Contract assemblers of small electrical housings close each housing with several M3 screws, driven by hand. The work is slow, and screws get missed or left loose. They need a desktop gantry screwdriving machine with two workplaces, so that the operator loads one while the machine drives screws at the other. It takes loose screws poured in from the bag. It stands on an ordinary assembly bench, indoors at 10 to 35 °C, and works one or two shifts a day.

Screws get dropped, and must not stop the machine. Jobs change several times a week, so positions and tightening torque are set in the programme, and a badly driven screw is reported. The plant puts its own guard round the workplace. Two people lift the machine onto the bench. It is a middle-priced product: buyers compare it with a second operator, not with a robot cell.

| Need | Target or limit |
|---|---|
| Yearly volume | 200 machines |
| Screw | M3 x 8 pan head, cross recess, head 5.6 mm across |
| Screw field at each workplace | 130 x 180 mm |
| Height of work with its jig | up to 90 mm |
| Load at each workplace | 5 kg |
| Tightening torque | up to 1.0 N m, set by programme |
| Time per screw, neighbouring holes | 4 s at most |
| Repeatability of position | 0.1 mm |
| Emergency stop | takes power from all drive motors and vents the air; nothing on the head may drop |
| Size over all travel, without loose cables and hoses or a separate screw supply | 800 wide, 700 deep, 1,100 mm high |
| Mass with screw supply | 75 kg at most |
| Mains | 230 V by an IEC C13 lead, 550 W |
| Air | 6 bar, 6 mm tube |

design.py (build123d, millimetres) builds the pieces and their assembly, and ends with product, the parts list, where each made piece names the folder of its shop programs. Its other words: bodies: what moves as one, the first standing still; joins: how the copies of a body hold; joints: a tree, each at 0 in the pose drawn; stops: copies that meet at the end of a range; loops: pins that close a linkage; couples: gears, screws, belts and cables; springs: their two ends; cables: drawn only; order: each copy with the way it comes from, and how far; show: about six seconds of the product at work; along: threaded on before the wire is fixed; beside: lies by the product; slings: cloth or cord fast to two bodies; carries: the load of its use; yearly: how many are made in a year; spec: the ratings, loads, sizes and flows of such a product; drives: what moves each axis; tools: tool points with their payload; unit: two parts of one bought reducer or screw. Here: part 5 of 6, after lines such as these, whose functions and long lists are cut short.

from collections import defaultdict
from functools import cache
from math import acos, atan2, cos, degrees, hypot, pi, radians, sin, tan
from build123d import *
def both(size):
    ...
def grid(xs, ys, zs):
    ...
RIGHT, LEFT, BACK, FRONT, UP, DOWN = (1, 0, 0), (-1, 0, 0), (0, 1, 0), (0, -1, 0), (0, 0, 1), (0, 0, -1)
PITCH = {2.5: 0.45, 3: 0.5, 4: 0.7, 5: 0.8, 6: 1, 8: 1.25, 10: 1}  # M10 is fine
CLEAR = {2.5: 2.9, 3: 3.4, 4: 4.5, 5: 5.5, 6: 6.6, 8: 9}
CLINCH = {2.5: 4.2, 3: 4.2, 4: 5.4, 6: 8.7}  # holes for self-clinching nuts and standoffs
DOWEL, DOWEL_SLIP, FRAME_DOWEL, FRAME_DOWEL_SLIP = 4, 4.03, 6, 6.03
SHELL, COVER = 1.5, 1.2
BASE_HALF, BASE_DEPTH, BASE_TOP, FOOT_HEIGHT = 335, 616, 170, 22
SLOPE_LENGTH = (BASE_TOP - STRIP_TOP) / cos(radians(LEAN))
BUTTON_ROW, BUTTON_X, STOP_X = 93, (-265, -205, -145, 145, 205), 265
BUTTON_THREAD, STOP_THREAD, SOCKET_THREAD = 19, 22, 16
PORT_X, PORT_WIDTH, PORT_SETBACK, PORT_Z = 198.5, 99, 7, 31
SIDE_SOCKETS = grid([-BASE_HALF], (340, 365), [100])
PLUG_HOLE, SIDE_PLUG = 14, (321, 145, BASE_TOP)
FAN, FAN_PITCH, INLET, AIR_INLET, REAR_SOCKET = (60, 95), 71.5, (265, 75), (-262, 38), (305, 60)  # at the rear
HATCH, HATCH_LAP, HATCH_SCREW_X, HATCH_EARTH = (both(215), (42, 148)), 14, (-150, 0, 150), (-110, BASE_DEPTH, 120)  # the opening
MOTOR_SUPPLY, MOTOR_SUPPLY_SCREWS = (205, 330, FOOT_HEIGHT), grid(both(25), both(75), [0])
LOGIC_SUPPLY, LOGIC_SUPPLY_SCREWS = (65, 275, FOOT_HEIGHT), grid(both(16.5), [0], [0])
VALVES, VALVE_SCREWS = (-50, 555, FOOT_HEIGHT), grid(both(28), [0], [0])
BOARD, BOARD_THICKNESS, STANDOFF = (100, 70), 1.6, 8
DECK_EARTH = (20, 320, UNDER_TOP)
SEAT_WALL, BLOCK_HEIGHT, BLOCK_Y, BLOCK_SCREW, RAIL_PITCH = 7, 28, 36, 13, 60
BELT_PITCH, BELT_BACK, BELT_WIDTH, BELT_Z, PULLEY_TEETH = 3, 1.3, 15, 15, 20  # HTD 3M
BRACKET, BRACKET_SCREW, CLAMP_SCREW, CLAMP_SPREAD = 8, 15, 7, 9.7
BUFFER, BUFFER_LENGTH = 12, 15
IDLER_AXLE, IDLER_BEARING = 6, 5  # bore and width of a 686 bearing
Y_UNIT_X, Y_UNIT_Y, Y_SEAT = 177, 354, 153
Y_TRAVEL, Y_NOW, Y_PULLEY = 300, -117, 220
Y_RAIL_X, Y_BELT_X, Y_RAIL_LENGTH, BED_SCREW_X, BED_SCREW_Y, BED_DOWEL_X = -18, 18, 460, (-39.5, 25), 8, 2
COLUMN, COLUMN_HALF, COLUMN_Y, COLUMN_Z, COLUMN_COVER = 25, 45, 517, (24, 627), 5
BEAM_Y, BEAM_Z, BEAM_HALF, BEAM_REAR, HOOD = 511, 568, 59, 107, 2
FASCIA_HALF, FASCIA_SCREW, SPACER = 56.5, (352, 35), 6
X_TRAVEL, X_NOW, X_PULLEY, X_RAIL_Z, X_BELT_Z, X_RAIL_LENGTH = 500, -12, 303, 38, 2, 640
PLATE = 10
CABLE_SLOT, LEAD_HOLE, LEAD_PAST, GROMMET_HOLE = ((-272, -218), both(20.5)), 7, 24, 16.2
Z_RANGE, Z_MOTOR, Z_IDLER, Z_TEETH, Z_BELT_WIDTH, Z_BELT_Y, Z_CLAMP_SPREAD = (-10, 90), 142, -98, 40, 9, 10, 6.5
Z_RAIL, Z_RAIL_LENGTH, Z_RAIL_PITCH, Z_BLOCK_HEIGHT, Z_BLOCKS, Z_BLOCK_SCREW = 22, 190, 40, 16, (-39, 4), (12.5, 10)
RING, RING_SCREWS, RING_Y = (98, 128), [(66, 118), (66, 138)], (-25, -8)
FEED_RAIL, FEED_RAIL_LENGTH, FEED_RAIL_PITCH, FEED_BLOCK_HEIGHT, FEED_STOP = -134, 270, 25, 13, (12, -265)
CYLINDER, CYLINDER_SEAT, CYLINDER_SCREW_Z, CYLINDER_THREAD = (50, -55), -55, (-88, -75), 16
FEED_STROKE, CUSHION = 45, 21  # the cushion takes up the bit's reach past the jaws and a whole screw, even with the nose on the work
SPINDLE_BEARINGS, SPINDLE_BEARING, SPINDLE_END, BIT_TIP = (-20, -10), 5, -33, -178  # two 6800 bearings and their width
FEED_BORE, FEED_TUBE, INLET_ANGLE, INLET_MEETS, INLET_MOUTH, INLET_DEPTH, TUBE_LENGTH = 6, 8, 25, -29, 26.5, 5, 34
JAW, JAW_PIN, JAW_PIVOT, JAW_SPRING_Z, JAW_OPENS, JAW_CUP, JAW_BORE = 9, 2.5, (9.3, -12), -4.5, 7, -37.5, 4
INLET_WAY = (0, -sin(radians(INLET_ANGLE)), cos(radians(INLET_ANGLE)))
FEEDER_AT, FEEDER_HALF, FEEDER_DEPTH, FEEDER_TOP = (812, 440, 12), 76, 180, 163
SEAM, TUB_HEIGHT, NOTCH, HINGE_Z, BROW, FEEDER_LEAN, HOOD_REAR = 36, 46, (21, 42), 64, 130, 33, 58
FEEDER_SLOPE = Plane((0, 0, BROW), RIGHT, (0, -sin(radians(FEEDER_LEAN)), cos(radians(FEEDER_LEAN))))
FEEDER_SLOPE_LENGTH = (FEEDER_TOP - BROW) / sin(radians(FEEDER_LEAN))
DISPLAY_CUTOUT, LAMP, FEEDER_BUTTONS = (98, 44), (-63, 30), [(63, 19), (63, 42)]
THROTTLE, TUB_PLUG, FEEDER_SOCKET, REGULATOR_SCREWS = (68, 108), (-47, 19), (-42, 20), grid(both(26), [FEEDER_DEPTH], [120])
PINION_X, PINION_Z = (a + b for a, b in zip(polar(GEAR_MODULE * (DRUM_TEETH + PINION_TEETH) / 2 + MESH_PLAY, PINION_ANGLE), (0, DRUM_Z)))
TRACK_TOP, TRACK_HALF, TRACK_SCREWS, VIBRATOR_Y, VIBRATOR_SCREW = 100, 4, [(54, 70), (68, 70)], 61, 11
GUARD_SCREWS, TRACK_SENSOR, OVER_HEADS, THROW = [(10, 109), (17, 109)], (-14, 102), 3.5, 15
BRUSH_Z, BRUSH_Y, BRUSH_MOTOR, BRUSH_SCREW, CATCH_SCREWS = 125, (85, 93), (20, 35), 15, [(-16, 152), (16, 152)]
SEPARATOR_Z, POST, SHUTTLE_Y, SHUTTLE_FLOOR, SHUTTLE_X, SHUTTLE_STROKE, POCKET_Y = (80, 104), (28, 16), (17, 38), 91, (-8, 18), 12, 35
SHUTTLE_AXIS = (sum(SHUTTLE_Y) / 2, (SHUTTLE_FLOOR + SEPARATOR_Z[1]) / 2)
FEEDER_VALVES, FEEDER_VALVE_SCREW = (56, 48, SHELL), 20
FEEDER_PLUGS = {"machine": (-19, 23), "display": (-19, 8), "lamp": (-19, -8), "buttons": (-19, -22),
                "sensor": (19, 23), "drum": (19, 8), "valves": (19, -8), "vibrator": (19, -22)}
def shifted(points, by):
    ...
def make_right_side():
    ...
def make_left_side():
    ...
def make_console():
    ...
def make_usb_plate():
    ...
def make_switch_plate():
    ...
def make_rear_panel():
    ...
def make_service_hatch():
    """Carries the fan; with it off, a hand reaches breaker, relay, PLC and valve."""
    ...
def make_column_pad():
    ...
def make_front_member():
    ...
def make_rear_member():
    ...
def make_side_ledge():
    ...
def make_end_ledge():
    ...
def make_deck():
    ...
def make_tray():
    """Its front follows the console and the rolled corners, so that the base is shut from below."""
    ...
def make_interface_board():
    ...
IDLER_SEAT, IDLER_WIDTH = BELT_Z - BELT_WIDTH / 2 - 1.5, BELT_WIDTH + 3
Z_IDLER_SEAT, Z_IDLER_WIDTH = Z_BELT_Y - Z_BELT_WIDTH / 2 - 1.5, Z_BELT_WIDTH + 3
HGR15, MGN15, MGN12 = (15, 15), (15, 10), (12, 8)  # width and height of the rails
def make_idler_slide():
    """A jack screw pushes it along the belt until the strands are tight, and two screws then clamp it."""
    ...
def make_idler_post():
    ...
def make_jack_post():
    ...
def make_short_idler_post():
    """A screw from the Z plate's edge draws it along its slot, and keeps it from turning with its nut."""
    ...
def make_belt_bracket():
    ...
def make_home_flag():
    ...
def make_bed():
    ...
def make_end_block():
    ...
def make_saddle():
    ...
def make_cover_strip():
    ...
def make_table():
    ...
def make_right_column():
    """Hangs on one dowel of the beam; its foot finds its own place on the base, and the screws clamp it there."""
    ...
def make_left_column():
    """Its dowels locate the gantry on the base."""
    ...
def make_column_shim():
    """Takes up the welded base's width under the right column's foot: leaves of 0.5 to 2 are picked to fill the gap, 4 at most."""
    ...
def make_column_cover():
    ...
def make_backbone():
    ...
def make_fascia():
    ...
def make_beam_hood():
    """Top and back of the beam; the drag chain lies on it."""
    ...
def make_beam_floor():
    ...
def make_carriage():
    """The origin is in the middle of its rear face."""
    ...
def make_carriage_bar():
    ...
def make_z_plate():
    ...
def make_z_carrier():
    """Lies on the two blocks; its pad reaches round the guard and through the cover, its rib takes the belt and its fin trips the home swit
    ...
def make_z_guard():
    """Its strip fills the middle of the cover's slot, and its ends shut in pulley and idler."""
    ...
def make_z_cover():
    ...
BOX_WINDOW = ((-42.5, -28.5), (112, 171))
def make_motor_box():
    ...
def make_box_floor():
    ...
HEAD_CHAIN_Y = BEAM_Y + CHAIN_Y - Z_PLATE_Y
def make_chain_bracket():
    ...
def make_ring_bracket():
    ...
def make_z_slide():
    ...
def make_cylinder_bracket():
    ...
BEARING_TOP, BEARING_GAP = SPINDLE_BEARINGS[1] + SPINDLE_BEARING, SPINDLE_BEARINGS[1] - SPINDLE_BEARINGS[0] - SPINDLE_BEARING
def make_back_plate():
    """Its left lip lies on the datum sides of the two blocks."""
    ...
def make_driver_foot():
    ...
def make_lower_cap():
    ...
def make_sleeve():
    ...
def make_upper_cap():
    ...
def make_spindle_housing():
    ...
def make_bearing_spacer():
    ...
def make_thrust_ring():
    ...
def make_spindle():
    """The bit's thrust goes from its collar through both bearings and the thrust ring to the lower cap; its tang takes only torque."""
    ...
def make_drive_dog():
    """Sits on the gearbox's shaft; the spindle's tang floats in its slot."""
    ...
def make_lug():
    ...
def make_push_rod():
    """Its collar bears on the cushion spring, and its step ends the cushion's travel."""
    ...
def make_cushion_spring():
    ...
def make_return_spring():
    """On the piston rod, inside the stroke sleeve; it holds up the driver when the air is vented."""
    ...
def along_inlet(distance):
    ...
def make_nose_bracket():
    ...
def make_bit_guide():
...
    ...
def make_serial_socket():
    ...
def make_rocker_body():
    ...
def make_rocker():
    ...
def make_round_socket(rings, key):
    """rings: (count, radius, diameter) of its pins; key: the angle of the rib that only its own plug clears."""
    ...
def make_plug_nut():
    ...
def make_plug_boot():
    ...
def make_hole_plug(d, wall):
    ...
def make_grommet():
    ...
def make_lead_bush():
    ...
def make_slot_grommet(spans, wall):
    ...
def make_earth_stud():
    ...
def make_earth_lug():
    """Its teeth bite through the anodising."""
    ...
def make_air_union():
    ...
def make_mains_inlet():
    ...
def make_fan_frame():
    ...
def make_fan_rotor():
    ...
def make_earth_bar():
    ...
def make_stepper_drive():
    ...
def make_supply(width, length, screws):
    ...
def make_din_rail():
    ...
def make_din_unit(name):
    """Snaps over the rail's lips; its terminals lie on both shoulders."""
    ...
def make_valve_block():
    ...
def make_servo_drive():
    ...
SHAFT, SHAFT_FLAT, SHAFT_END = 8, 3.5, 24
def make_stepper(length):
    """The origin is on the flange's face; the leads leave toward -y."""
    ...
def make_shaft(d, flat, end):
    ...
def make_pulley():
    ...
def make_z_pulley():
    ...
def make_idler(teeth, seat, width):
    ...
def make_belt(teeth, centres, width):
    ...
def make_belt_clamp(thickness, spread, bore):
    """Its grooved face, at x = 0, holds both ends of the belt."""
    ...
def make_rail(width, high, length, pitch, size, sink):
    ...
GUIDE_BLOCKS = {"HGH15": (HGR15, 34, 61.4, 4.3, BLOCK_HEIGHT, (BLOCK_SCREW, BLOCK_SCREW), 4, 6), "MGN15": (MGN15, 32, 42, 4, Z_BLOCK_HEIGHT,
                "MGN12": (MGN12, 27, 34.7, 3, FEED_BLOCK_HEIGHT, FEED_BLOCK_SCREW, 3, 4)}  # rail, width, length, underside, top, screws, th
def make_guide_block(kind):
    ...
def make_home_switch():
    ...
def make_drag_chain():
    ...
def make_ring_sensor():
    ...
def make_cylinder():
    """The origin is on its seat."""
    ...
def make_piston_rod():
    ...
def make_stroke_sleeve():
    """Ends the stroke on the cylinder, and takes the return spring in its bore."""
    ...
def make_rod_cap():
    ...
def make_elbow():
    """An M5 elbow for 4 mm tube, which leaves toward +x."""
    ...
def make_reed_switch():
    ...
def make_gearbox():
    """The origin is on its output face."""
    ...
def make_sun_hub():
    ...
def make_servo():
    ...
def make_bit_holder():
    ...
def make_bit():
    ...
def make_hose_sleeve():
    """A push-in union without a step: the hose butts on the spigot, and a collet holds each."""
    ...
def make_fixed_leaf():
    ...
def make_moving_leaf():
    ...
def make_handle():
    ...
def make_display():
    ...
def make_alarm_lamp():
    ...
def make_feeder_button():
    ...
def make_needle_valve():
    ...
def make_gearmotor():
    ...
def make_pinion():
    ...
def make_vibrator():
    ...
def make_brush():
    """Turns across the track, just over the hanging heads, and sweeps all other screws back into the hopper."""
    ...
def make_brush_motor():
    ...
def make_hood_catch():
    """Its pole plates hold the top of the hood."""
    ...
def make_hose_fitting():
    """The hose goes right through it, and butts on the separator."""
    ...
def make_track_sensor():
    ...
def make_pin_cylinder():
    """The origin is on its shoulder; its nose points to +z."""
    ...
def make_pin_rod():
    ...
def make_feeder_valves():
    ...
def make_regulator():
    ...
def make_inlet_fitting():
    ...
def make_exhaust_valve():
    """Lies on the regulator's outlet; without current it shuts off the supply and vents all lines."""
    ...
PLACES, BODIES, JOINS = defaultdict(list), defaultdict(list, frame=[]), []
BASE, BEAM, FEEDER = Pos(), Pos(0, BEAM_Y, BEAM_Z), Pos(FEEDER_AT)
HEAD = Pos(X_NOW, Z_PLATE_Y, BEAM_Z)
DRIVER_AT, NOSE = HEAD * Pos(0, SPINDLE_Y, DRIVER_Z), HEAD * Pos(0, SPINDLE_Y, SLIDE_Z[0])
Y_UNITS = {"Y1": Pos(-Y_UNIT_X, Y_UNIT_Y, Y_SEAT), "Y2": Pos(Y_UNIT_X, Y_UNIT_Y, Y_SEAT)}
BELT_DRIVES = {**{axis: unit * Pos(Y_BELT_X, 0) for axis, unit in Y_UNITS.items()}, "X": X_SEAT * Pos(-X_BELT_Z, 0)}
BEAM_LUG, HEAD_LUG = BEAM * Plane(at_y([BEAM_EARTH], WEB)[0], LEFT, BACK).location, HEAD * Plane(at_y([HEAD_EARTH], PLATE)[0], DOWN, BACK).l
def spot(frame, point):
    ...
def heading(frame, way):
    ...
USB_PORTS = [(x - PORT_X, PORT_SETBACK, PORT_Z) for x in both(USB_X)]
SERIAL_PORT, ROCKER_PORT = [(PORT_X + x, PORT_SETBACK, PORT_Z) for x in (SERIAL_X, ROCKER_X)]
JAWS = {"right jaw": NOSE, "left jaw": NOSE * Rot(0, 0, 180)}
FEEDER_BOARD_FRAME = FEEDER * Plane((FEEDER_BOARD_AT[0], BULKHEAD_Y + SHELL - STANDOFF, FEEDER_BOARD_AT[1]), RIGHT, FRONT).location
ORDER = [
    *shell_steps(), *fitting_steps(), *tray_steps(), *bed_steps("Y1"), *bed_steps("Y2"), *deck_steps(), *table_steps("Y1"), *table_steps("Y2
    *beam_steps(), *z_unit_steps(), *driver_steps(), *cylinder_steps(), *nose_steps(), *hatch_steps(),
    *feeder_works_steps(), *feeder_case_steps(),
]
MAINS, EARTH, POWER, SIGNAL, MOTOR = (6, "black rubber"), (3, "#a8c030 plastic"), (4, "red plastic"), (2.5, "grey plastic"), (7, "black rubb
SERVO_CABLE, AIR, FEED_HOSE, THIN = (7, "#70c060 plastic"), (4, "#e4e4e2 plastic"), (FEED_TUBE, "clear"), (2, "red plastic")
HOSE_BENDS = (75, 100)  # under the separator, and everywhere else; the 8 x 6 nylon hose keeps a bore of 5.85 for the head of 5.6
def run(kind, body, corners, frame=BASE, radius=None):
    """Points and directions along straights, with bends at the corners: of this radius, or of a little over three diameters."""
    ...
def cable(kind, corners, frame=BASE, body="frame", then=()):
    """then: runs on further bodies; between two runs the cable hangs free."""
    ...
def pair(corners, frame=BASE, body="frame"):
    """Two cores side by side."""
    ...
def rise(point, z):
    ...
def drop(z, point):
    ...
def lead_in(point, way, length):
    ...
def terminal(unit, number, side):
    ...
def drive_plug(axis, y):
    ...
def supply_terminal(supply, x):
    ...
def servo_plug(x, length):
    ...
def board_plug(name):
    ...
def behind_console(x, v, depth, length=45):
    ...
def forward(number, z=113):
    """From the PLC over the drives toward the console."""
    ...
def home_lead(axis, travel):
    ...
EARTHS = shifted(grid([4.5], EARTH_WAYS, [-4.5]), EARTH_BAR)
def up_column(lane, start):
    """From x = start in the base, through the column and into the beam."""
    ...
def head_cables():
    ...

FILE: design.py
def feed_hose():
    """Out of the feeder's notch, round on the bench and up behind the beam in a free loop; through the ring sensor, and in a bow to the nose."""
    (x, y), (tight, wide), bench = OUTLET, HOSE_BENDS, FEED_TUBE / 2 + 0.2 - FEEDER_AT[2]
    turn, back = y - tight - wide - 2, x - 2 * wide - 2
    runs = [
        ("frame", [(x, y, SEPARATOR_Z[0] + 8), (x, y, bench), (x, y - tight - 0.5, bench)], FEEDER, tight),
        ("frame", [(x, y - tight - 1, bench), (x, turn, bench), (back, turn, bench), (back, 290, bench), (back - 80, 360, 140)], FEEDER, wide),
        ("X", [(74, HEAD_CHAIN_Y + 40, RING[1]), (74, HEAD_CHAIN_Y - 25, RING[1]), (RING[0], 30, RING[1]), (RING[0], RING_Y[0] - 4, RING[1])], HEAD, wide),
        ("Z", lead_in(along_inlet(INLET_MOUTH - INLET_DEPTH + TUBE_LENGTH), -Vector(INLET_WAY), 42), NOSE),
    ]
    return {"d": FEED_HOSE[0], "finish": FEED_HOSE[1], "through": [point for more in runs for point in run(FEED_HOSE, *more)]}

def base_cables():
    inlet, rocker = (INLET[0], BASE_DEPTH - 26, INLET[1]), (ROCKER_PORT[0], PORT_SETBACK + 16, PORT_Z)
    motors = [spot(BELT_DRIVES[axis], (-40, Y_PULLEY, -SEAT_WALL - 63)) for axis in Y_UNITS]
    rails, screen = [terminal("Terminal blocks", n, -1) for n in range(7)], SLOPE_LENGTH / 2 + 17
    relay, socket = [terminal("Safety relay", n, -1) for n in range(4)], (REAR_SOCKET[0], BASE_DEPTH - 10, REAR_SOCKET[1])
    line, guard = shifted(SIDE_SOCKETS, (10, 0, 0))
    return [
        cable(MAINS, [inlet, (INLET[0], 540, INLET[1]), (INLET[0] + 15, 470, 36), (INLET[0] + 15, 150, 36), *lead_in(shifted([rocker], (4, 0, 0))[0], FRONT, 50)]),
        cable(MAINS, [*lead_in(shifted([rocker], (-4, 0, 0))[0], FRONT, 50)[::-1], (130, 150, 36), (130, 330, 100), *drop(110, terminal("Breaker", 3, -1))]),
        cable(MAINS, [*rise(terminal("Breaker", 3, 1), 104), (125, 463, 104), (125, 340, 104), *drop(80, supply_terminal(LOGIC_SUPPLY, 35))]),
        cable(MAINS, [*rise(terminal("Breaker", 0, 1), 104), *drop(104, terminal("Contactor", 1, 1))]),
        cable(MAINS, [*rise(terminal("Contactor", 3, -1), 100), (44, 350, 100), (245, 350, 100), *drop(100, supply_terminal(MOTOR_SUPPLY, 40))]),
        cable(EARTH, [shifted([inlet], (0, 0, 8))[0], (INLET[0], 482, 102), (-300, 482, 110), *drop(120, EARTHS[7])]),
        cable(EARTH, [*rise(EARTHS[0], 112), (-300, 360, 112), (87, 345, 112), *drop(112, supply_terminal(LOGIC_SUPPLY, 22))]),
        cable(EARTH, [*rise(EARTHS[1], 116), (-300, 370, 116), (225, 360, 116), *drop(116, supply_terminal(MOTOR_SUPPLY, 25))]),
        cable(EARTH, [*rise(EARTHS[2], 124), (-300, 385, 124), (-70, 350, 124), *drop(124, shifted([DECK_EARTH], (0, 0, -10))[0])]),
        cable(EARTH, [*rise(EARTHS[3], 106), (-290, 476, 106), (-55, 476, 106), *drop(106, terminal("Terminal blocks", 3, 1))]),
        cable(EARTH, [*rise(EARTHS[4], 100), (-280, 486, 100), (-120, 486, 100), (-70, 560, 95), *lead_in(shifted([HATCH_EARTH], (0, -10, 0))[0], BACK, 25)]),
        cable(EARTH, [*rise(EARTHS[5], 122), (-304, 464, 122), (-304, 486, 62), *up_column("beam earth", -304), (-318, COLUMN_Y + 35.5, 590), *lead_in(spot(BEAM_LUG, (14, 0, 2)), RIGHT, 16)]),
        cable(POWER, [*rise(supply_terminal(MOTOR_SUPPLY, -9), 116), (40, 310, 116), *servo_plug(40, 24)]),
        *[cable(POWER, [*rise(supply_terminal(MOTOR_SUPPLY, -45 + 9 * n), 122 + 5 * n), *drop(122 + 5 * n, drive_plug(axis, -38))]) for n, axis in enumerate(("X", "Y2", "Y1", "Z"))],
        *[cable(SIGNAL, [*rise(terminal("PLC", 8 + n, -1), 118), *drop(118, drive_plug(axis, 0))]) for n, axis in enumerate(("Z", "Y1", "Y2", "X"))],
        cable(MOTOR, [*rise(drive_plug("Y1", 38), 140), (-176, 360, 140), (-255, 400, 140), (-255, 480, 90), *lead_in(motors[0], RIGHT, 56)]),
        cable(MOTOR, [*rise(drive_plug("Y2", 38), 132), (130, 313, 132), (130, 400, 132), (130, 480, 90), *lead_in(motors[1], RIGHT, 25)]),
        cable(MOTOR, [*rise(drive_plug("X", 38), 130), (-76, 365, 130), (-76, 365, 40), (-265, 365, 40), *up_column("X motor", -265), (-315, COLUMN_Y + 29, 562),
                      *lead_in(spot(BELT_DRIVES["X"], (0, X_PULLEY - 40, -SEAT_WALL - 63)), RIGHT, 470)]),
        cable(POWER, [*rise(supply_terminal(LOGIC_SUPPLY, -35), 84), (rails[6][0], 250, 84), *drop(84, rails[6])]),
        cable(POWER, [*rise(terminal("Terminal blocks", 0, 1), 110), *drop(110, terminal("PLC", 14, 1))]),
        cable(SIGNAL, [*rise(terminal("Terminal blocks", 1, 1), 90), *drop(90, terminal("Safety relay", 3, 1))]),
        cable(POWER, [*rise(rails[0], 78), (rails[0][0], 195, 78), *drop(78, board_plug("supply"))]),
        cable(POWER, [*rise(rails[2], 78), (rails[2][0], 160, 78), *behind_console(-30, screen, 37)]),
        *[cable(SIGNAL, [*rise(relay[n], 94), (-46 + 4 * n, 345, 94), (-46 + 4 * n, 190 + 4 * n, 94), (STOP_X - 30, 170 + 4 * n, 74), *behind_console(STOP_X + x, BUTTON_ROW, 42)])
          for n, x in enumerate(both(4), 1)],
        cable(SIGNAL, [*rise(relay[0], 116), (relay[0][0], 170, 116), *behind_console(BUTTON_X[0] + 4, BUTTON_ROW, 30)]),
        cable(POWER, [*rise(relay[3], 98), (-50, 345, 98), (-50, 124, 98), *drop(70, board_plug("stop"))]),
        cable(SIGNAL, [*rise(terminal("Safety relay", 2, 1), 104), *drop(104, terminal("Contactor", 0, 1))]),
        cable(SIGNAL, [*rise(board_plug("drives"), 84), (-226, 196, 96), (-226, 232, 119), *drop(119, drive_plug("Z", -22))]),
        *[cable(SIGNAL, [*rise(drive_plug(one, -16), 119), *drop(119, drive_plug(other, -22))]) for one, other in (("Z", "Y1"), ("Y1", "Y2"), ("Y2", "X"))],
        cable(SIGNAL, [*rise(terminal("Contactor", 4, 1), 98), *drop(98, terminal("PLC", 11, 1))]),
        *[cable(SIGNAL, [*forward(n), *behind_console(x, BUTTON_ROW, 30)]) for n, x in enumerate(BUTTON_X)],
        cable(SIGNAL, [*forward(5), *lead_in(shifted(USB_PORTS, (0, 27.5, 0))[0], FRONT, 40)]),
        cable(SIGNAL, [*forward(6), (-100, 130, 60), (SERIAL_PORT[0], 110, 50), *lead_in(shifted([SERIAL_PORT], (0, 19.5, 0))[0], FRONT, 40)]),
        cable(SIGNAL, [*forward(7), *behind_console(0, screen, 37)]),
        cable(SIGNAL, [*behind_console(30, screen, 37)[::-1], *lead_in(shifted(USB_PORTS, (0, 27.5, 0))[1], FRONT, 55)]),
        cable(SIGNAL, [*rise(terminal("PLC", 12, -1), 113), (-105, 340, 113), (-105, 215, 113), *drop(113, board_plug("PLC"))]),
        *[cable(SIGNAL, [*forward(13 + n)[:2], (-100 + 8 * n, 215, 113), (*lead[0][:2], 113), *lead]) for n, lead in enumerate(home_lead(axis, Y_TRAVEL) for axis in Y_UNITS)],
        cable(SIGNAL, [*rise(terminal("PLC", 2, 1), 92), *up_column("X home", -280), (-306, COLUMN_Y + 33.2, 553), *home_lead("X", X_TRAVEL)]),
        cable(SIGNAL, [*rise(terminal("PLC", 0, 1), 100), (-305, 475, 100), *lead_in(line, LEFT, 20)]),
        cable(SIGNAL, [*rise(terminal("Safety relay", 0, 1), 116), (-110, 479, 116), (-284, 479, 116), *lead_in(guard, LEFT, 41)]),
        cable(SIGNAL, [*rise(terminal("PLC", 6, 1), 96), (-150, 488, 96), (socket[0] - 3, 488, 96), *lead_in(shifted([socket], (-3, 0, 0))[0], BACK, 40)]),
        cable(POWER, [*rise(board_plug("feeder"), 52), (socket[0] + 2, 190, 52), *lead_in(shifted([socket], (2, 0, 0))[0], BACK, 60)]),
        cable(SIGNAL, [*rise(terminal("PLC", 7, 1), 90), *drop(90, (VALVES[0] + 17, VALVES[1], FOOT_HEIGHT + 52))]),
        cable(SIGNAL, [*rise(terminal("PLC", 8, 1), 112), (-90, 350, 112), *servo_plug(-15, 14)]),
        cable(SIGNAL, [*rise(board_plug("brake"), 70), (-226, 214, 112), (-226, 230, 124), *drop(124, drive_plug("Z", 20))]),
        cable(SIGNAL, [*rise(board_plug("valve"), 62), (-58, 205, 62), (-58, 340, 62), (-54, 380, 88), (-54, 500, 88), *drop(88, (VALVES[0] - 19, VALVES[1] + 20, FOOT_HEIGHT + 49))]),
        *pair([*rise(board_plug("fan"), 56), (0, 205, 56), (6, 380, 64), (6, 480, 64), *lead_in((FAN[0] - 40, BASE_DEPTH - 12, FAN[1]), RIGHT, 14)]),
        cable((6, AIR[1]), [(AIR_INLET[0], BASE_DEPTH - 16, AIR_INLET[1]), (AIR_INLET[0], VALVES[1], AIR_INLET[1]), (VALVES[0] - 35, VALVES[1], AIR_INLET[1])]),
    ]


def feeder_cables():
    def plug(name, length, along=0):
        x, y, z = spot(FEEDER.inverse() * FEEDER_BOARD_FRAME, (*FEEDER_PLUGS[name], BOARD_THICKNESS))
        return [(x, y, z + along), (x, y - length, z + along)]

    def in_hood(name, x, place, depth):
        end = lead_in(FEEDER_SLOPE.from_local_coords((*place, -depth)), FEEDER_SLOPE.z_dir, 12)
        return cable(THIN, [*plug(name, 20), (x, 22, HINGE_Z - 14)], FEEDER, then=[("hood", [(x, 9, HINGE_Z + 16), (x, 9, 114), (place[0], 12, 114), *end], FEEDER)])

    (right, left), valves, needle = BULKHEAD_LEADS, SHELL + 38, (16 - FEEDER_HALF, *THROTTLE)
    lead_x, lead_z = REGULATOR_LEAD
    sockets = [spot(FEEDER, (FEEDER_SOCKET[0], TUB_REAR + 72, FEEDER_SOCKET[1])), (REAR_SOCKET[0], BASE_DEPTH + 72, REAR_SOCKET[1])]
    return [
        cable(MAINS, [sockets[0], (sockets[0][0], 760, 3.2), (REAR_SOCKET[0], 760, 3.2), *lead_in(sockets[1], FRONT, 15)]),
        cable((6, AIR[1]), [*[spot(FEEDER, p) for p in ((44, 205, lead_z), (68, 205, lead_z), (68, 205, 3.2 - FEEDER_AT[2]))], (FEEDER_AT[0] + 68, 768, 3.2), (AIR_INLET[0], 768, 3.2),
                            *lead_in((AIR_INLET[0], BASE_DEPTH + 12, AIR_INLET[1]), FRONT, 15)]),
        *[cable(kind, corners, FEEDER) for kind, corners in (
            (POWER, [*plug("machine", 13), (left[0], 57, left[1]), (left[0], 98, left[1]), (left[0], 98, FEEDER_SOCKET[1]),
                     *lead_in((FEEDER_SOCKET[0], TUB_REAR - 10, FEEDER_SOCKET[1]), BACK, 20)]),
            (THIN, [(FEEDER_SOCKET[0] + 4, TUB_REAR - 10, FEEDER_SOCKET[1]), (FEEDER_SOCKET[0] + 4, 161, FEEDER_SOCKET[1]), (lead_x, 161, FEEDER_SOCKET[1]),
                    (lead_x, 161, lead_z - 3.4), (lead_x, 190, lead_z - 3.4), (lead_x, 197, 80), (42, 197, 80)]),
            (THIN, [*plug("sensor", 10), (-34, 58, TRACK_SENSOR[1]), *lead_in((TRACK_SENSOR[0] - 6, 72, TRACK_SENSOR[1]), RIGHT, 14)]),
            (THIN, [*plug("valves", 27), *drop(48, (FEEDER_VALVES[0] - 7, 43, valves))]),
            (AIR, [(44, 195, lead_z), (lead_x, 195, lead_z), (lead_x, 160, lead_z), (right[0] + 1.8, 105, lead_z),
                   (right[0] + 1.8, 105, right[1] + 1.8), *drop(right[1] + 1.8, (FEEDER_VALVES[0] + 7, 55, valves))]),
            (AIR, rise((FEEDER_VALVES[0] + 7, SHUTTLE_AXIS[0], valves), SHUTTLE_AXIS[1] - 6)),
            (AIR, [*rise((FEEDER_VALVES[0] - 7, 62, valves), 142), *drop(142, shifted([needle], (-3, 0, 4))[0])]),
            (AIR, [*lead_in(needle, LEFT, 14)[::-1], *lead_in((OUTLET[0] - 15, OUTLET[1], SEPARATOR_Z[1] + 11), RIGHT, 19)]))],
        *pair([*plug("drum", 27.5, -2.5), (right[0] - 1.5, 42.4, right[1] - 1.8), *drop(right[1] - 1.8, (PINION_X, 97, PINION_Z + 12.5))], FEEDER),
        *pair([*plug("drum", 18, 2.5), *lead_in((-BRUSH_MOTOR[0] / 2, 52, BRUSH_Z), RIGHT, 16)], FEEDER),
        *pair([*plug("vibrator", 9), (-11, VIBRATOR_Y, 32)], FEEDER),
        in_hood("display", -58, (20, FEEDER_SLOPE_LENGTH / 2), 14),
        in_hood("lamp", -48, LAMP, 16),
        *[in_hood("buttons", x, place, 16) for x, place in zip((-54, -51), FEEDER_BUTTONS)],
    ]


CABLES = [*base_cables(), *head_cables(), *feeder_cables()]


if __name__ == "__main__":
    assembly = Compound(children=[
        *[place * make_right_side() for place in PLACES["Right side"]],  # Right side
        *[place * make_left_side() for place in PLACES["Left side"]],  # Left side
        *[place * make_console() for place in PLACES["Console"]],  # Console
        *[place * make_usb_plate() for place in PLACES["USB plate"]],  # USB plate
        *[place * make_switch_plate() for place in PLACES["Switch plate"]],  # Switch plate
        *[place * make_rear_panel() for place in PLACES["Rear panel"]],  # Rear panel
        *[place * make_service_hatch() for place in PLACES["Service hatch"]],  # Service hatch
        *[place * make_column_pad() for place in PLACES["Column pad"]],  # Column pad
        *[place * make_front_member() for place in PLACES["Front member"]],  # Front member
        *[place * make_rear_member() for place in PLACES["Rear member"]],  # Rear member
        *[place * make_side_ledge() for place in PLACES["Side ledge"]],  # Side ledge
        *[place * make_end_ledge() for place in PLACES["End ledge"]],  # End ledge
        *[place * make_deck() for place in PLACES["Deck"]],  # Deck
        *[place * make_tray() for place in PLACES["Tray"]],  # Tray
        *[place * make_interface_board() for place in PLACES["Interface board"]],  # Interface board
        *[place * make_idler_post() for place in PLACES["Idler post"]],  # Idler post
        *[place * make_idler_slide() for place in PLACES["Idler slide"]],  # Idler slide
        *[place * make_jack_post() for place in PLACES["Jack post"]],  # Jack post
        *[place * make_short_idler_post() for place in PLACES["Short idler post"]],  # Short idler post
        *[place * make_belt_bracket() for place in PLACES["Belt bracket"]],  # Belt bracket
        *[place * make_home_flag() for place in PLACES["Home flag"]],  # Home flag
        *[place * make_bed() for place in PLACES["Bed"]],  # Bed
        *[place * make_end_block() for place in PLACES["End block"]],  # End block
        *[place * make_saddle() for place in PLACES["Saddle"]],  # Saddle
        *[place * make_cover_strip() for place in PLACES["Cover strip"]],  # Cover strip
        *[place * make_table() for place in PLACES["Table"]],  # Table
        *[place * make_right_column() for place in PLACES["Right column"]],  # Right column
        *[place * make_left_column() for place in PLACES["Left column"]],  # Left column
        *[place * make_column_shim() for place in PLACES["Column shim"]],  # Column shim
        *[place * make_column_cover() for place in PLACES["Column cover"]],  # Column cover
        *[place * make_backbone() for place in PLACES["Backbone"]],  # Backbone
        *[place * make_fascia() for place in PLACES["Fascia"]],  # Fascia
        *[place * make_beam_hood() for place in PLACES["Beam hood"]],  # Beam hood
        *[place * make_beam_floor() for place in PLACES["Beam floor"]],  # Beam floor
        *[place * make_carriage() for place in PLACES["Carriage"]],  # Carriage
        *[place * make_carriage_bar() for place in PLACES["Carriage bar"]],  # Carriage bar
        *[place * make_z_plate() for place in PLACES["Z plate"]],  # Z plate
        *[place * make_z_carrier() for place in PLACES["Z carrier"]],  # Z carrier
        *[place * make_z_guard() for place in PLACES["Z guard"]],  # Z guard
        *[place * make_z_cover() for place in PLACES["Z cover"]],  # Z cover
        *[place * make_motor_box() for place in PLACES["Motor box"]],  # Motor box
        *[place * make_box_floor() for place in PLACES["Box floor"]],  # Box floor
        *[place * make_chain_bracket() for place in PLACES["Chain bracket"]],  # Chain bracket
        *[place * make_ring_bracket() for place in PLACES["Ring bracket"]],  # Ring bracket
        *[place * make_z_slide() for place in PLACES["Z slide"]],  # Z slide
        *[place * make_cylinder_bracket() for place in PLACES["Cylinder bracket"]],  # Cylinder bracket
        *[place * make_back_plate() for place in PLACES["Back plate"]],  # Back plate
        *[place * make_driver_foot() for place in PLACES["Driver foot"]],  # Driver foot
        *[place * make_lower_cap() for place in PLACES["Lower cap"]],  # Lower cap
        *[place * make_sleeve() for place in PLACES["Sleeve"]],  # Sleeve
        *[place * make_upper_cap() for place in PLACES["Upper cap"]],  # Upper cap
        *[place * make_spindle_housing() for place in PLACES["Spindle housing"]],  # Spindle housing
        *[place * make_bearing_spacer() for place in PLACES["Bearing spacer"]],  # Bearing spacer
        *[place * make_spindle() for place in PLACES["Spindle"]],  # Spindle
        *[place * make_thrust_ring() for place in PLACES["Thrust ring"]],  # Thrust ring
        *[place * make_drive_dog() for place in PLACES["Drive dog"]],  # Drive dog
        *[place * make_lug() for place in PLACES["Lug"]],  # Lug
        *[place * make_push_rod() for place in PLACES["Push rod"]],  # Push rod
        *[place * make_cushion_spring() for place in PLACES["Cushion spring"]],  # Cushion spring
        *[place * make_return_spring() for place in PLACES["Return spring"]],  # Return spring
        *[place * make_nose_bracket() for place in PLACES["Nose bracket"]],  # Nose bracket
        *[place * make_bit_guide() for place in PLACES["Bit guide"]],  # Bit guide
        *[place * make_nose() for place in PLACES["Nose"]],  # Nose
        *[place * make_jaw() for place in PLACES["Jaw"]],  # Jaw
        *[place * make_jaw_spring() for place in PLACES["Jaw spring"]],  # Jaw spring
        *[place * make_feed_spigot() for place in PLACES["Feed spigot"]],  # Feed spigot
        *[place * make_feeder_tub() for place in PLACES["Feeder tub"]],  # Feeder tub
        *[place * make_notch_liner() for place in PLACES["Notch liner"]],  # Notch liner
        *[place * make_apron() for place in PLACES["Apron"]],  # Apron
        *[place * make_feeder_back() for place in PLACES["Feeder back"]],  # Feeder back
        *[place * make_feeder_case() for place in PLACES["Feeder case"]],  # Feeder case
        *[place * make_feeder_hood() for place in PLACES["Feeder hood"]],  # Feeder hood
        *[place * make_feeder_lid() for place in PLACES["Feeder lid"]],  # Feeder lid
        *[place * make_bulkhead() for place in PLACES["Bulkhead"]],  # Bulkhead
        *[place * make_hopper() for place in PLACES["Hopper"]],  # Hopper
        *[place * make_hopper_plate() for place in PLACES["Hopper plate"]],  # Hopper plate
        *[place * make_hopper_roof() for place in PLACES["Hopper roof"]],  # Hopper roof
        *[place * make_hopper_cheek() for place in PLACES["Hopper cheek"]],  # Hopper cheek
        *[place * make_hopper_gusset() for place in PLACES["Hopper gusset"]],  # Hopper gusset
        *[place * make_track_wing() for place in PLACES["Track wing"]],  # Track wing
        *[place * make_drum_stand() for place in PLACES["Drum stand"]],  # Drum stand
        *[place * make_drum_axle() for place in PLACES["Drum axle"]],  # Drum axle
        *[place * make_drum() for place in PLACES["Drum"]],  # Drum
        *[place * make_gearmotor_bracket() for place in PLACES["Gearmotor bracket"]],  # Gearmotor bracket
        *[place * make_track() for place in PLACES["Track"]],  # Track
        *[place * make_track_guard() for place in PLACES["Track guard"]],  # Track guard
        *[place * make_separator_post() for place in PLACES["Separator post"]],  # Separator post
        *[place * make_separator() for place in PLACES["Separator"]],  # Separator
        *[place * make_shuttle() for place in PLACES["Shuttle"]],  # Shuttle
        *[place * make_fork() for place in PLACES["Fork"]],  # Fork
        *[place * make_separator_cover() for place in PLACES["Separator cover"]],  # Separator cover
        *[place * make_feeder_board() for place in PLACES["Feeder board"]],  # Feeder board
        *[place * make_cap_screw(3, 10) for place in PLACES["Cap screw M3x10"]],  # Cap screw M3x10
        *[place * make_cap_screw(3, 12) for place in PLACES["Cap screw M3x12"]],  # Cap screw M3x12
        *[place * make_cap_screw(3, 20) for place in PLACES["Cap screw M3x20"]],  # Cap screw M3x20
        *[place * make_cap_screw(4, 10) for place in PLACES["Cap screw M4x10"]],  # Cap screw M4x10
        *[place * make_cap_screw(4, 12) for place in PLACES["Cap screw M4x12"]],  # Cap screw M4x12
        *[place * make_cap_screw(4, 16) for place in PLACES["Cap screw M4x16"]],  # Cap screw M4x16
        *[place * make_cap_screw(5, 12) for place in PLACES["Cap screw M5x12"]],  # Cap screw M5x12
        *[place * make_cap_screw(5, 25) for place in PLACES["Cap screw M5x25"]],  # Cap screw M5x25
        *[place * make_cap_screw(3, 16) for place in PLACES["Cap screw M3x16"]],  # Cap screw M3x16
        *[place * make_cap_screw(3, 30) for place in PLACES["Cap screw M3x30"]],  # Cap screw M3x30
        *[place * make_cap_screw(6, 30) for place in PLACES["Cap screw M6x30"]],  # Cap screw M6x30
        *[place * make_cap_screw(8, 25) for place in PLACES["Cap screw M8x25"]],  # Cap screw M8x25
        *[place * make_button_screw(2.5, 4) for place in PLACES["Button screw M2.5x4"]],  # Button screw M2.5x4
        *[place * make_button_screw(3, 5) for place in PLACES["Button screw M3x5"]],  # Button screw M3x5
        *[place * make_button_screw(3, 6) for place in PLACES["Button screw M3x6"]],  # Button screw M3x6
        *[place * make_button_screw(3, 8) for place in PLACES["Button screw M3x8"]],  # Button screw M3x8
        *[place * make_button_screw(4, 6) for place in PLACES["Button screw M4x6"]],  # Button screw M4x6
        *[place * make_button_screw(4, 8) for place in PLACES["Button screw M4x8"]],  # Button screw M4x8
        *[place * make_button_screw(4, 12) for place in PLACES["Button screw M4x12"]],  # Button screw M4x12
        *[place * make_button_screw(4, 16) for place in PLACES["Button screw M4x16"]],  # Button screw M4x16
        *[place * make_countersunk_screw(4, 12) for place in PLACES["Countersunk screw M4x12"]],  # Countersunk screw M4x12
        *[place * make_set_screw(3, 4) for place in PLACES["Set screw M3x4"]],  # Set screw M3x4
        *[place * make_set_screw(4, 4) for place in PLACES["Set screw M4x4"]],  # Set screw M4x4
        *[place * make_set_screw(4, 5) for place in PLACES["Set screw M4x5"]],  # Set screw M4x5
        *[place * make_set_screw(4, 8) for place in PLACES["Set screw M4x8"]],  # Set screw M4x8
        *[place * make_set_screw(4, 12) for place in PLACES["Set screw M4x12"]],  # Set screw M4x12
        *[place * make_nut(6, 10, 5.2) for place in PLACES["Nut M6"]],  # Nut M6
        *[place * make_lock_nut() for place in PLACES["Lock nut M6"]],  # Lock nut M6
        *[place * make_nut(10, 13, 2.5) for place in PLACES["Thin nut M10"]],  # Thin nut M10
        *[place * make_ring(6.4, 12, 1.6) for place in PLACES["Washer M6"]],  # Washer M6
        *[place * make_ring(6.4, 18, 1.6) for place in PLACES["Wide washer M6"]],  # Wide washer M6
        *[place * make_clinch_nut(2.5, 6.3, 1.5) for place in PLACES["Clinch nut M2.5"]],  # Clinch nut M2.5
        *[place * make_clinch_nut(3, 6.3, 1.5) for place in PLACES["Clinch nut M3"]],  # Clinch nut M3
        *[place * make_clinch_nut(4, 7.9, 2) for place in PLACES["Clinch nut M4"]],  # Clinch nut M4
        *[place * make_clinch_nut(6, 11, 4) for place in PLACES["Clinch nut M6"]],  # Clinch nut M6
        *[place * make_ring(3, CLINCH[3], STANDOFF) for place in PLACES["Standoff"]],  # Standoff
        *[place * make_dowel(DOWEL, 12) for place in PLACES["Dowel 4x12"]],  # Dowel 4x12
        *[place * make_dowel(DOWEL, 24) for place in PLACES["Dowel 4x24"]],  # Dowel 4x24
        *[place * make_dowel(JAW_PIN, 16) for place in PLACES["Dowel 2.5x16"]],  # Dowel 2.5x16
        *[place * make_dowel(JAW_PIN, 8) for place in PLACES["Dowel 2.5x8"]],  # Dowel 2.5x8
        *[place * make_dowel(FRAME_DOWEL, 16) for place in PLACES["Dowel 6x16"]],  # Dowel 6x16
        *[place * make_e_clip() for place in PLACES["E-clip"]],  # E-clip
        *[place * make_ring(9.4, 12.4, 1) for place in PLACES["Retaining ring"]],  # Retaining ring
        *[place * make_ring(IDLER_AXLE, 8.2, IDLER_BEARING) for place in PLACES["Idler inner ring"]],  # Idler inner ring
        *[place * make_ring(8.3, 13, IDLER_BEARING) for place in PLACES["Idler outer ring"]],  # Idler outer ring
        *[place * make_ring(10, 12.9, SPINDLE_BEARING) for place in PLACES["Spindle inner ring"]],  # Spindle inner ring
        *[place * make_ring(13, 19, SPINDLE_BEARING) for place in PLACES["Spindle outer ring"]],  # Spindle outer ring
        *[place * make_pad_foot() for place in PLACES["Feeder foot"]],  # Feeder foot
        *[place * make_ring(4.3, 8, SPACER) for place in PLACES["Spacer"]],  # Spacer
        *[place * make_ring(IDLER_AXLE + 0.1, 8, IDLER_WIDTH - 2 * IDLER_BEARING) for place in PLACES["Idler spacer"]],  # Idler spacer
        *[place * make_ring(IDLER_AXLE + 0.1, 8, Z_IDLER_WIDTH - 2 * IDLER_BEARING) for place in PLACES["Z idler spacer"]],  # Z idler spacer
        *[place * make_ring(10.1, 12.5, BEARING_GAP) for place in PLACES["Spindle spacer"]],  # Spindle spacer
        *[place * make_ring(4.3, 9, 6) for place in PLACES["Stop ring"]],  # Stop ring
        *[place * make_stud_buffer(BUFFER, 0, BUFFER_LENGTH, 4, 7) for place in PLACES["Buffer"]],  # Buffer
        *[place * make_stud_buffer(34, 3, FOOT_HEIGHT, 6, 10) for place in PLACES["Foot"]],  # Foot
        *[place * make_screen() for place in PLACES["Screen"]],  # Screen
        *[place * make_glass(SCREEN_GLASS, SCREEN_FACE) for place in PLACES["Screen glass"]],  # Screen glass
        *[place * make_screen_clamp() for place in PLACES["Screen clamp"]],  # Screen clamp
        *[place * make_button_body() for place in PLACES["Button body"]],  # Button body
        *[place * make_button_cap() for place in PLACES["Yellow button"]],  # Yellow button
        *[place * make_button_cap() for place in PLACES["Green button"]],  # Green button
        *[place * make_button_cap() for place in PLACES["Blue button"]],  # Blue button
        *[place * make_button_cap() for place in PLACES["Red button"]],  # Red button
        *[place * make_nut(BUTTON_THREAD, 22, 3) for place in PLACES["Button nut"]],  # Button nut
        *[place * make_stop_body() for place in PLACES["Stop body"]],  # Stop body
        *[place * make_stop_mushroom() for place in PLACES["Stop mushroom"]],  # Stop mushroom
        *[place * make_stop_lock() for place in PLACES["Stop lock"]],  # Stop lock
        *[place * make_nut(STOP_THREAD, 27, 5) for place in PLACES["Stop nut"]],  # Stop nut
        *[place * make_usb_socket() for place in PLACES["USB socket"]],  # USB socket
        *[place * make_serial_socket() for place in PLACES["Serial socket"]],  # Serial socket
        *[place * make_rocker_body() for place in PLACES["Rocker body"]],  # Rocker body
        *[place * make_rocker() for place in PLACES["Rocker"]],  # Rocker
        *[place * make_round_socket(((6, 3.5, 1.5),), 90) for place in PLACES["Round socket"]],  # Round socket
        *[place * make_round_socket(((6, 3.5, 1.5),), 210) for place in PLACES["Side socket"]],  # Side socket
        *[place * make_round_socket(((6, 3.5, 1.5),), 240) for place in PLACES["Guard socket"]],  # Guard socket
        *[place * make_round_socket(((4, 4.4, 1.5), (6, 2, 0.8)), 45) for place in PLACES["Driver socket"]],  # Driver socket
        *[place * make_nut(SOCKET_THREAD, 19, 3) for place in PLACES["Socket nut"]],  # Socket nut
        *[place * make_plug_nut() for place in PLACES["Plug nut"]],  # Plug nut
        *[place * make_plug_boot() for place in PLACES["Plug boot"]],  # Plug boot
        *[place * make_plug_nut() for place in PLACES["Driver plug"]],  # Driver plug
        *[place * make_plug_boot() for place in PLACES["Driver boot"]],  # Driver boot
        *[place * make_hole_plug(PLUG_HOLE, SHELL) for place in PLACES["Steel plug"]],  # Steel plug
        *[place * make_hole_plug(PLUG_HOLE, SHELL) for place in PLACES["White plug"]],  # White plug
        *[place * make_grommet() for place in PLACES["Grommet"]],  # Grommet
        *[place * make_lead_bush() for place in PLACES["Lead bush"]],  # Lead bush
        *[place * make_slot_grommet(CABLE_SLOT, HOOD) for place in PLACES["Slot grommet"]],  # Slot grommet
        *[place * make_slot_grommet(BOX_WINDOW, COVER) for place in PLACES["Box grommet"]],  # Box grommet

        *[place * make_hose_sleeve() for place in PLACES["Hose sleeve"]],  # Hose sleeve
        *[place * make_hose_fitting() for place in PLACES["Hose fitting"]],  # Hose fitting
        *[place * make_earth_stud() for place in PLACES["Earth stud"]],  # Earth stud
        *[place * make_earth_lug() for place in PLACES["Earth lug"]],  # Earth lug
        *[place * make_air_union() for place in PLACES["Air union"]],  # Air union
        *[place * make_mains_inlet() for place in PLACES["Mains inlet"]],  # Mains inlet
        *[place * make_fan_frame() for place in PLACES["Fan frame"]],  # Fan frame
        *[place * make_fan_rotor() for place in PLACES["Fan rotor"]],  # Fan rotor
        *[place * make_earth_bar() for place in PLACES["Earth bar"]],  # Earth bar
        *[place * make_stepper_drive() for place in PLACES["Stepper drive"]],  # Stepper drive
        *[place * make_supply(115, 215, tuple(MOTOR_SUPPLY_SCREWS)) for place in PLACES["Motor supply"]],  # Motor supply
        *[place * make_supply(97, 129, tuple(LOGIC_SUPPLY_SCREWS)) for place in PLACES["Logic supply"]],  # Logic supply
        *[place * make_din_rail() for place in PLACES["DIN rail"]],  # DIN rail
        *[place * make_din_unit("PLC") for place in PLACES["PLC"]],  # PLC
        *[place * make_din_unit("Safety relay") for place in PLACES["Safety relay"]],  # Safety relay
        *[place * make_din_unit("Terminal blocks") for place in PLACES["Terminal blocks"]],  # Terminal blocks
        *[place * make_din_unit("Contactor") for place in PLACES["Contactor"]],  # Contactor
        *[place * make_din_unit("Breaker") for place in PLACES["Breaker"]],  # Breaker
        *[place * make_valve_block() for place in PLACES["Valve block"]],  # Valve block
        *[place * make_servo_drive() for place in PLACES["Servo drive"]],  # Servo drive
        *[place * make_stepper(96) for place in PLACES["Stepper"]],  # Stepper
        *[place * make_shaft(SHAFT, SHAFT_FLAT, SHAFT_END) for place in PLACES["Stepper shaft"]],  # Stepper shaft
        *[place * make_stepper(98) for place in PLACES["Brake stepper"]],  # Brake stepper
        *[place * make_shaft(SHAFT, SHAFT_FLAT, SHAFT_END) for place in PLACES["Brake stepper shaft"]],  # Brake stepper shaft
        *[place * make_pulley() for place in PLACES["Pulley"]],  # Pulley
        *[place * make_z_pulley() for place in PLACES["Z pulley"]],  # Z pulley
        *[place * make_idler(PULLEY_TEETH, IDLER_SEAT, IDLER_WIDTH) for place in PLACES["Idler"]],  # Idler
        *[place * make_idler(Z_TEETH, Z_IDLER_SEAT, Z_IDLER_WIDTH) for place in PLACES["Z idler"]],  # Z idler
        *[place * make_belt(PULLEY_TEETH, 2 * Y_PULLEY, BELT_WIDTH) for place in PLACES["Y belt"]],  # Y belt
        *[place * make_belt(PULLEY_TEETH, 2 * X_PULLEY, BELT_WIDTH) for place in PLACES["X belt"]],  # X belt
        *[place * make_belt(Z_TEETH, Z_MOTOR - Z_IDLER, Z_BELT_WIDTH) for place in PLACES["Z belt"]],  # Z belt
        *[place * make_belt_clamp(4, CLAMP_SPREAD, CLEAR[3]) for place in PLACES["Belt clamp"]],  # Belt clamp
        *[place * make_belt_clamp(2.5, Z_CLAMP_SPREAD, 3) for place in PLACES["Z belt clamp"]],  # Z belt clamp
        *[place * make_rail(*HGR15, Y_RAIL_LENGTH, RAIL_PITCH, 4, 5.3) for place in PLACES["Y rail"]],  # Y rail
        *[place * make_rail(*HGR15, X_RAIL_LENGTH, RAIL_PITCH, 4, 5.3) for place in PLACES["X rail"]],  # X rail
        *[place * make_guide_block("HGH15") for place in PLACES["Guide block"]],  # Guide block
        *[place * make_rail(*MGN15, Z_RAIL_LENGTH, Z_RAIL_PITCH, 3, 4.5) for place in PLACES["Z rail"]],  # Z rail
        *[place * make_guide_block("MGN15") for place in PLACES["Z block"]],  # Z block
        *[place * make_rail(*MGN12, FEED_RAIL_LENGTH, FEED_RAIL_PITCH, 3, 4.5) for place in PLACES["Feed rail"]],  # Feed rail
        *[place * make_guide_block("MGN12") for place in PLACES["Feed block"]],  # Feed block
        *[place * make_home_switch() for place in PLACES["Home switch"]],  # Home switch
        *[place * make_drag_chain() for place in PLACES["Drag chain"]],  # Drag chain
        *[place * make_ring_sensor() for place in PLACES["Ring sensor"]],  # Ring sensor
        *[place * make_ring(10, 23, RING_Y[1] - RING_Y[0] + 1) for place in PLACES["Ring coil"]],  # Ring coil
        *[place * make_cylinder() for place in PLACES["Cylinder"]],  # Cylinder
        *[place * make_piston_rod() for place in PLACES["Piston rod"]],  # Piston rod
        *[place * make_stroke_sleeve() for place in PLACES["Stroke sleeve"]],  # Stroke sleeve
        *[place * make_rod_cap() for place in PLACES["Rod cap"]],  # Rod cap
        *[place * make_nut(CYLINDER_THREAD, 20, 6) for place in PLACES["Cylinder nut"]],  # Cylinder nut
        *[place * make_elbow() for place in PLACES["Elbow"]],  # Elbow
        *[place * make_reed_switch() for place in PLACES["Reed switch"]],  # Reed switch
        *[place * make_gearbox() for place in PLACES["Gearbox"]],  # Gearbox
        *[place * make_sun_hub() for place in PLACES["Sun hub"]],  # Sun hub
        *[place * make_shaft(SHAFT, SHAFT_FLAT, 20) for place in PLACES["Gearbox shaft"]],  # Gearbox shaft
        *[place * make_servo() for place in PLACES["Servo"]],  # Servo
        *[place * make_shaft(SHAFT, SHAFT_FLAT, 20) for place in PLACES["Servo shaft"]],  # Servo shaft
        *[place * make_bit_holder() for place in PLACES["Bit holder"]],  # Bit holder
        *[place * make_bit() for place in PLACES["Bit"]],  # Bit
        *[place * make_fixed_leaf() for place in PLACES["Fixed leaf"]],  # Fixed leaf
        *[place * make_moving_leaf() for place in PLACES["Moving leaf"]],  # Moving leaf
        *[place * make_handle() for place in PLACES["Handle"]],  # Handle
        *[place * make_display() for place in PLACES["Display"]],  # Display
        *[place * make_glass(DISPLAY_GLASS, DISPLAY_FACE) for place in PLACES["Display glass"]],  # Display glass
        *[place * make_alarm_lamp() for place in PLACES["Alarm lamp"]],  # Alarm lamp
        *[place * make_feeder_button() for place in PLACES["Feeder button"]],  # Feeder button
        *[place * make_needle_valve() for place in PLACES["Needle valve"]],  # Needle valve
        *[place * make_gearmotor() for place in PLACES["Gearmotor"]],  # Gearmotor
        *[place * make_shaft(4, 1.5, 16) for place in PLACES["Gearmotor shaft"]],  # Gearmotor shaft
        *[place * make_pinion() for place in PLACES["Pinion"]],  # Pinion
        *[place * make_vibrator() for place in PLACES["Vibrator"]],  # Vibrator
        *[place * make_brush() for place in PLACES["Brush"]],  # Brush
        *[place * make_brush_motor() for place in PLACES["Brush motor"]],  # Brush motor
        *[place * make_shaft(4, 1.5, 16) for place in PLACES["Brush motor shaft"]],  # Brush motor shaft
        *[place * make_hood_catch() for place in PLACES["Hood catch"]],  # Hood catch
        *[place * make_track_sensor() for place in PLACES["Track sensor"]],  # Track sensor
        *[place * make_pin_cylinder() for place in PLACES["Pin cylinder"]],  # Pin cylinder
        *[place * make_pin_rod() for place in PLACES["Pin rod"]],  # Pin rod
        *[place * make_feeder_valves() for place in PLACES["Feeder valves"]],  # Feeder valves
        *[place * make_regulator() for place in PLACES["Regulator"]],  # Regulator
        *[place * make_inlet_fitting() for place in PLACES["Inlet fitting"]],  # Inlet fitting
        *[place * make_exhaust_valve() for place in PLACES["Exhaust valve"]],  # Exhaust valve
    ])


# ---------------------------------------------------------------- product

STEEL, PLATE_STEEL, FREE_STEEL, STAINLESS = "steel DC01", "mild steel S235", "free-cutting steel 11SMnPb30", "stainless steel 303"
ALUMINIUM, SHEET_ALUMINIUM, PROFILE = "aluminium 6061-T6", "aluminium 5052-H32", "aluminium 6063-T6"
WHITE, PALE, DARK, BLACK = "#ececec paint", "#dedcd8 paint", "#343234 paint", "#1c1c1e paint"
BLACK_ANODISED, DARK_ANODISED, BLUE_ANODISED = "#1c1c1e anodised aluminium", "#343234 anodised aluminium", "#00b0d8 anodised aluminium"
BRIGHT, BARE, ZINC, BLACKENED = "aluminium", "stainless steel", "zinc steel", "blackened steel"
HMI = "touch screen 7 inch, 24 V 7 W"
BUTTON, STOP = "push button 19 mm, 2 make contacts, 24 V", "emergency stop button 22 mm, 2 break contacts, 24 V"
STEPPER = "closed-loop stepper motor NEMA 23, 2 N m, 48 V 4 A, with 1000-line encoder"
BRAKE_STEPPER = "closed-loop stepper motor NEMA 23, 1.2 N m, 48 V 4 A, with 1000-line encoder and 24 V spring brake of 2 N m"
SERVO, GEARBOX = "servo motor 40 mm, 48 V 100 W, 0.32 N m, 3000 rpm, with serial encoder", "planetary gearbox 42 mm, 4:1"
AIR_CYLINDER, GEARMOTOR = "air cylinder 16 x 50, through rod", "geared DC motor 25 mm, 24 V 3 W, 0.3 N m, 50 rpm"
BRUSH_GEARMOTOR, DRIVER_PLUG = "geared DC motor 20 mm with flange, 24 V 1.5 W, 0.05 N m, 120 rpm", "M16 cable plug, 4 power and 6 signal contacts, key B"
AIR_UNIT = "filter regulator 1/8 with gauge, bracket and 3/2 exhaust valve 24 V 2 W"


def made(folder, material, finish, **more):
    return {"folder": folder, "material": material, "finish": finish, **more}


def standard(name, finish=BLACKENED):
    return {"bought": name, "finish": finish}


def bought(name, material, finish, grams=None, threads=None):
    return {key: value for key, value in dict(bought=name, material=material, finish=finish, grams=grams, threads=threads).items() if value}


def tapped(d, points, way, depth, pitch=None):
    return [{"male": False, "d": d, "pitch": pitch or PITCH[d], "from": list(p), "to": list(Vector(p) + Vector(way) * depth)} for p in points]


def threaded(d, start, end, pitch=None):
    return [{"male": True, "d": d, "pitch": pitch or PITCH[d], "from": [0, 0, start], "to": [0, 0, end]}]


def block_threads(kind):
    top, (x, y), size, depth = GUIDE_BLOCKS[kind][4:]
    return tapped(size, grid(both(x), both(y), [top]), DOWN, depth)


def joint(name, kind, on, frame, way, span=None, moves=None, **more):
    return {"name": name, "type": kind, "on": on, "moves": moves or name, "at": spot(frame, (0, 0, 0)), "axis": heading(frame, way), **({"range": list(span)} if span else {}), **more}


def stops(name, span, low, high):
    return [{"joint": name, "at": at, "between": list(pair)} for at, pair in zip(span, (low, high))]


def belt_couples(axis, teeth, hand, pulley, idler, belt, clamp):
    return [{"follows": f"{axis} motor", "drive": axis, "ratio": hand * 360 / (teeth * BELT_PITCH), "between": [pulley, clamp], "belt": belt},
            {"follows": f"{axis} idler", "drive": f"{axis} motor", "between": [idler, pulley], "belt": belt}]


def belt_force(newton_metres, teeth):
    return round(newton_metres * 2000 * pi / (teeth * BELT_PITCH))


Y_RANGE, X_RANGE = [v - Y_NOW for v in both(Y_TRAVEL / 2)], [v - X_NOW for v in both(X_TRAVEL / 2)]
UNDER_BIT = spot(DRIVER_AT, (0, 0, 0))[1] - Y_UNIT_Y - Y_NOW  # brings the middle of a table under the bit


def screw_cycle(table, x, y, count):
    """The head comes over a hole while the feeder sends a screw, and goes down; the bit pushes the screw through the jaws and drives it."""
    return [{"move": {"X": x - X_NOW, table: UNDER_BIT + y, "shuttle": SHUTTLE_STROKE, "drum": 40 * count, "brush": 540 * count}, "seconds": 0.9},
            {"move": {"Z": 0, "shuttle": 0}, "seconds": 0.45},
            {"move": {"bit feed": 13, **dict.fromkeys(JAWS, JAW_OPENS - 1), "spindle": 1440 - 2160 * count}, "seconds": 0.3},
            {"move": {"bit feed": 0, **dict.fromkeys(JAWS, 0), "spindle": -2160 * count}, "seconds": 0.5},
            {"move": {"Z": 70, "bit feed": FEED_STROKE}, "seconds": 0.45}]


product = {
    "name": "Desktop gantry screwdriving machine",
    "yearly": 200,
    "pieces": {
        # Made
        "Right side": made("right_side", STEEL, WHITE),
        "Left side": made("left_side", STEEL, WHITE),
        "Console": made("console", STEEL, WHITE),
        "USB plate": made("usb_plate", STEEL, WHITE),
        "Switch plate": made("switch_plate", STEEL, WHITE),
        "Rear panel": made("rear_panel", STEEL, WHITE),
        "Service hatch": made("service_hatch", STEEL, WHITE),
        "Column pad": made("column_pad", PLATE_STEEL, WHITE),
        "Front member": made("front_member", PLATE_STEEL, WHITE),
        "Rear member": made("rear_member", PLATE_STEEL, WHITE),
        "Side ledge": made("side_ledge", PLATE_STEEL, WHITE),
        "End ledge": made("end_ledge", PLATE_STEEL, WHITE),
        "Deck": made("deck", STEEL, DARK),
        "Tray": made("tray", "galvanised steel DX51D", ZINC),
        "Interface board": made("interface_board", "FR4", "green plastic"),
        "Idler post": made("idler_post", FREE_STEEL, BLACKENED),
        "Idler slide": made("idler_slide", PLATE_STEEL, BLACKENED),
        "Jack post": made("jack_post", FREE_STEEL, BLACKENED),
        "Short idler post": made("short_idler_post", FREE_STEEL, BLACKENED, threads=threaded(6, -PLATE - 1.5, -PLATE - 10)),
        "Belt bracket": made("belt_bracket", ALUMINIUM, BRIGHT),
        "Home flag": made("home_flag", STEEL, ZINC),
        "Bed": made("bed", PROFILE, BLACK_ANODISED),
        "End block": made("end_block", ALUMINIUM, BLACK_ANODISED),
        "Saddle": made("saddle", ALUMINIUM, BRIGHT),
        "Cover strip": made("cover_strip", STEEL, WHITE),
        "Table": made("table", ALUMINIUM, DARK_ANODISED),
        "Right column": made("right_column", ALUMINIUM, DARK),
        "Left column": made("left_column", ALUMINIUM, DARK),
        "Column shim": made("column_shim", STEEL, BLACKENED),
        "Column cover": made("column_cover", SHEET_ALUMINIUM, DARK),
        "Backbone": made("backbone", PROFILE, BLACK_ANODISED),
        "Fascia": made("fascia", STEEL, WHITE),
        "Beam hood": made("beam_hood", SHEET_ALUMINIUM, BLACK),
        "Beam floor": made("beam_floor", SHEET_ALUMINIUM, BLACK),
        "Carriage": made("carriage", ALUMINIUM, BRIGHT),
        "Carriage bar": made("carriage_bar", ALUMINIUM, BRIGHT),
        "Z plate": made("z_plate", ALUMINIUM, BRIGHT),
        "Z carrier": made("z_carrier", ALUMINIUM, BLACK_ANODISED),
        "Z guard": made("z_guard", STEEL, BLACK),
        "Z cover": made("z_cover", STEEL, WHITE),
        "Motor box": made("motor_box", STEEL, WHITE),
        "Box floor": made("box_floor", STEEL, WHITE),
        "Chain bracket": made("chain_bracket", STEEL, WHITE),
        "Ring bracket": made("ring_bracket", STEEL, WHITE),
        "Z slide": made("z_slide", ALUMINIUM, BRIGHT),
        "Cylinder bracket": made("cylinder_bracket", ALUMINIUM, BRIGHT),
        "Back plate": made("back_plate", ALUMINIUM, BLACK_ANODISED),
        "Driver foot": made("driver_foot", ALUMINIUM, BLACK_ANODISED),
        "Lower cap": made("lower_cap", ALUMINIUM, BLACK_ANODISED),
        "Sleeve": made("sleeve", PROFILE, BLUE_ANODISED),
        "Upper cap": made("upper_cap", ALUMINIUM, BLACK_ANODISED),
        "Spindle housing": made("spindle_housing", STAINLESS, BARE),
        "Bearing spacer": made("bearing_spacer", STAINLESS, BARE),
        "Spindle": made("spindle", STAINLESS, BARE),
        "Thrust ring": made("thrust_ring", STAINLESS, BARE),
        "Drive dog": made("drive_dog", STAINLESS, BARE),
        "Lug": made("lug", ALUMINIUM, BRIGHT),
        "Push rod": made("push_rod", STAINLESS, BARE),
        "Cushion spring": made("cushion_spring", "stainless steel 304", BARE),
        "Return spring": made("return_spring", "stainless steel 304", BARE),
        "Nose bracket": made("nose_bracket", ALUMINIUM, DARK_ANODISED),
        "Bit guide": made("bit_guide", STAINLESS, BARE),
        "Nose": made("nose", STAINLESS, BARE),
        "Jaw": made("jaw", "tool steel O1", BLACKENED),
        "Jaw spring": made("jaw_spring", "stainless steel 304", BARE),
        "Feed spigot": made("feed_spigot", STAINLESS, BARE),
        "Feeder tub": made("feeder_tub", STEEL, PALE),
        "Notch liner": made("notch_liner", STEEL, PALE),
        "Apron": made("apron", STEEL, PALE),
        "Feeder back": made("feeder_back", STEEL, PALE),
        "Feeder case": made("feeder_case", STEEL, PALE),
        "Feeder hood": made("feeder_hood", STEEL, PALE),
        "Feeder lid": made("feeder_lid", STEEL, PALE),
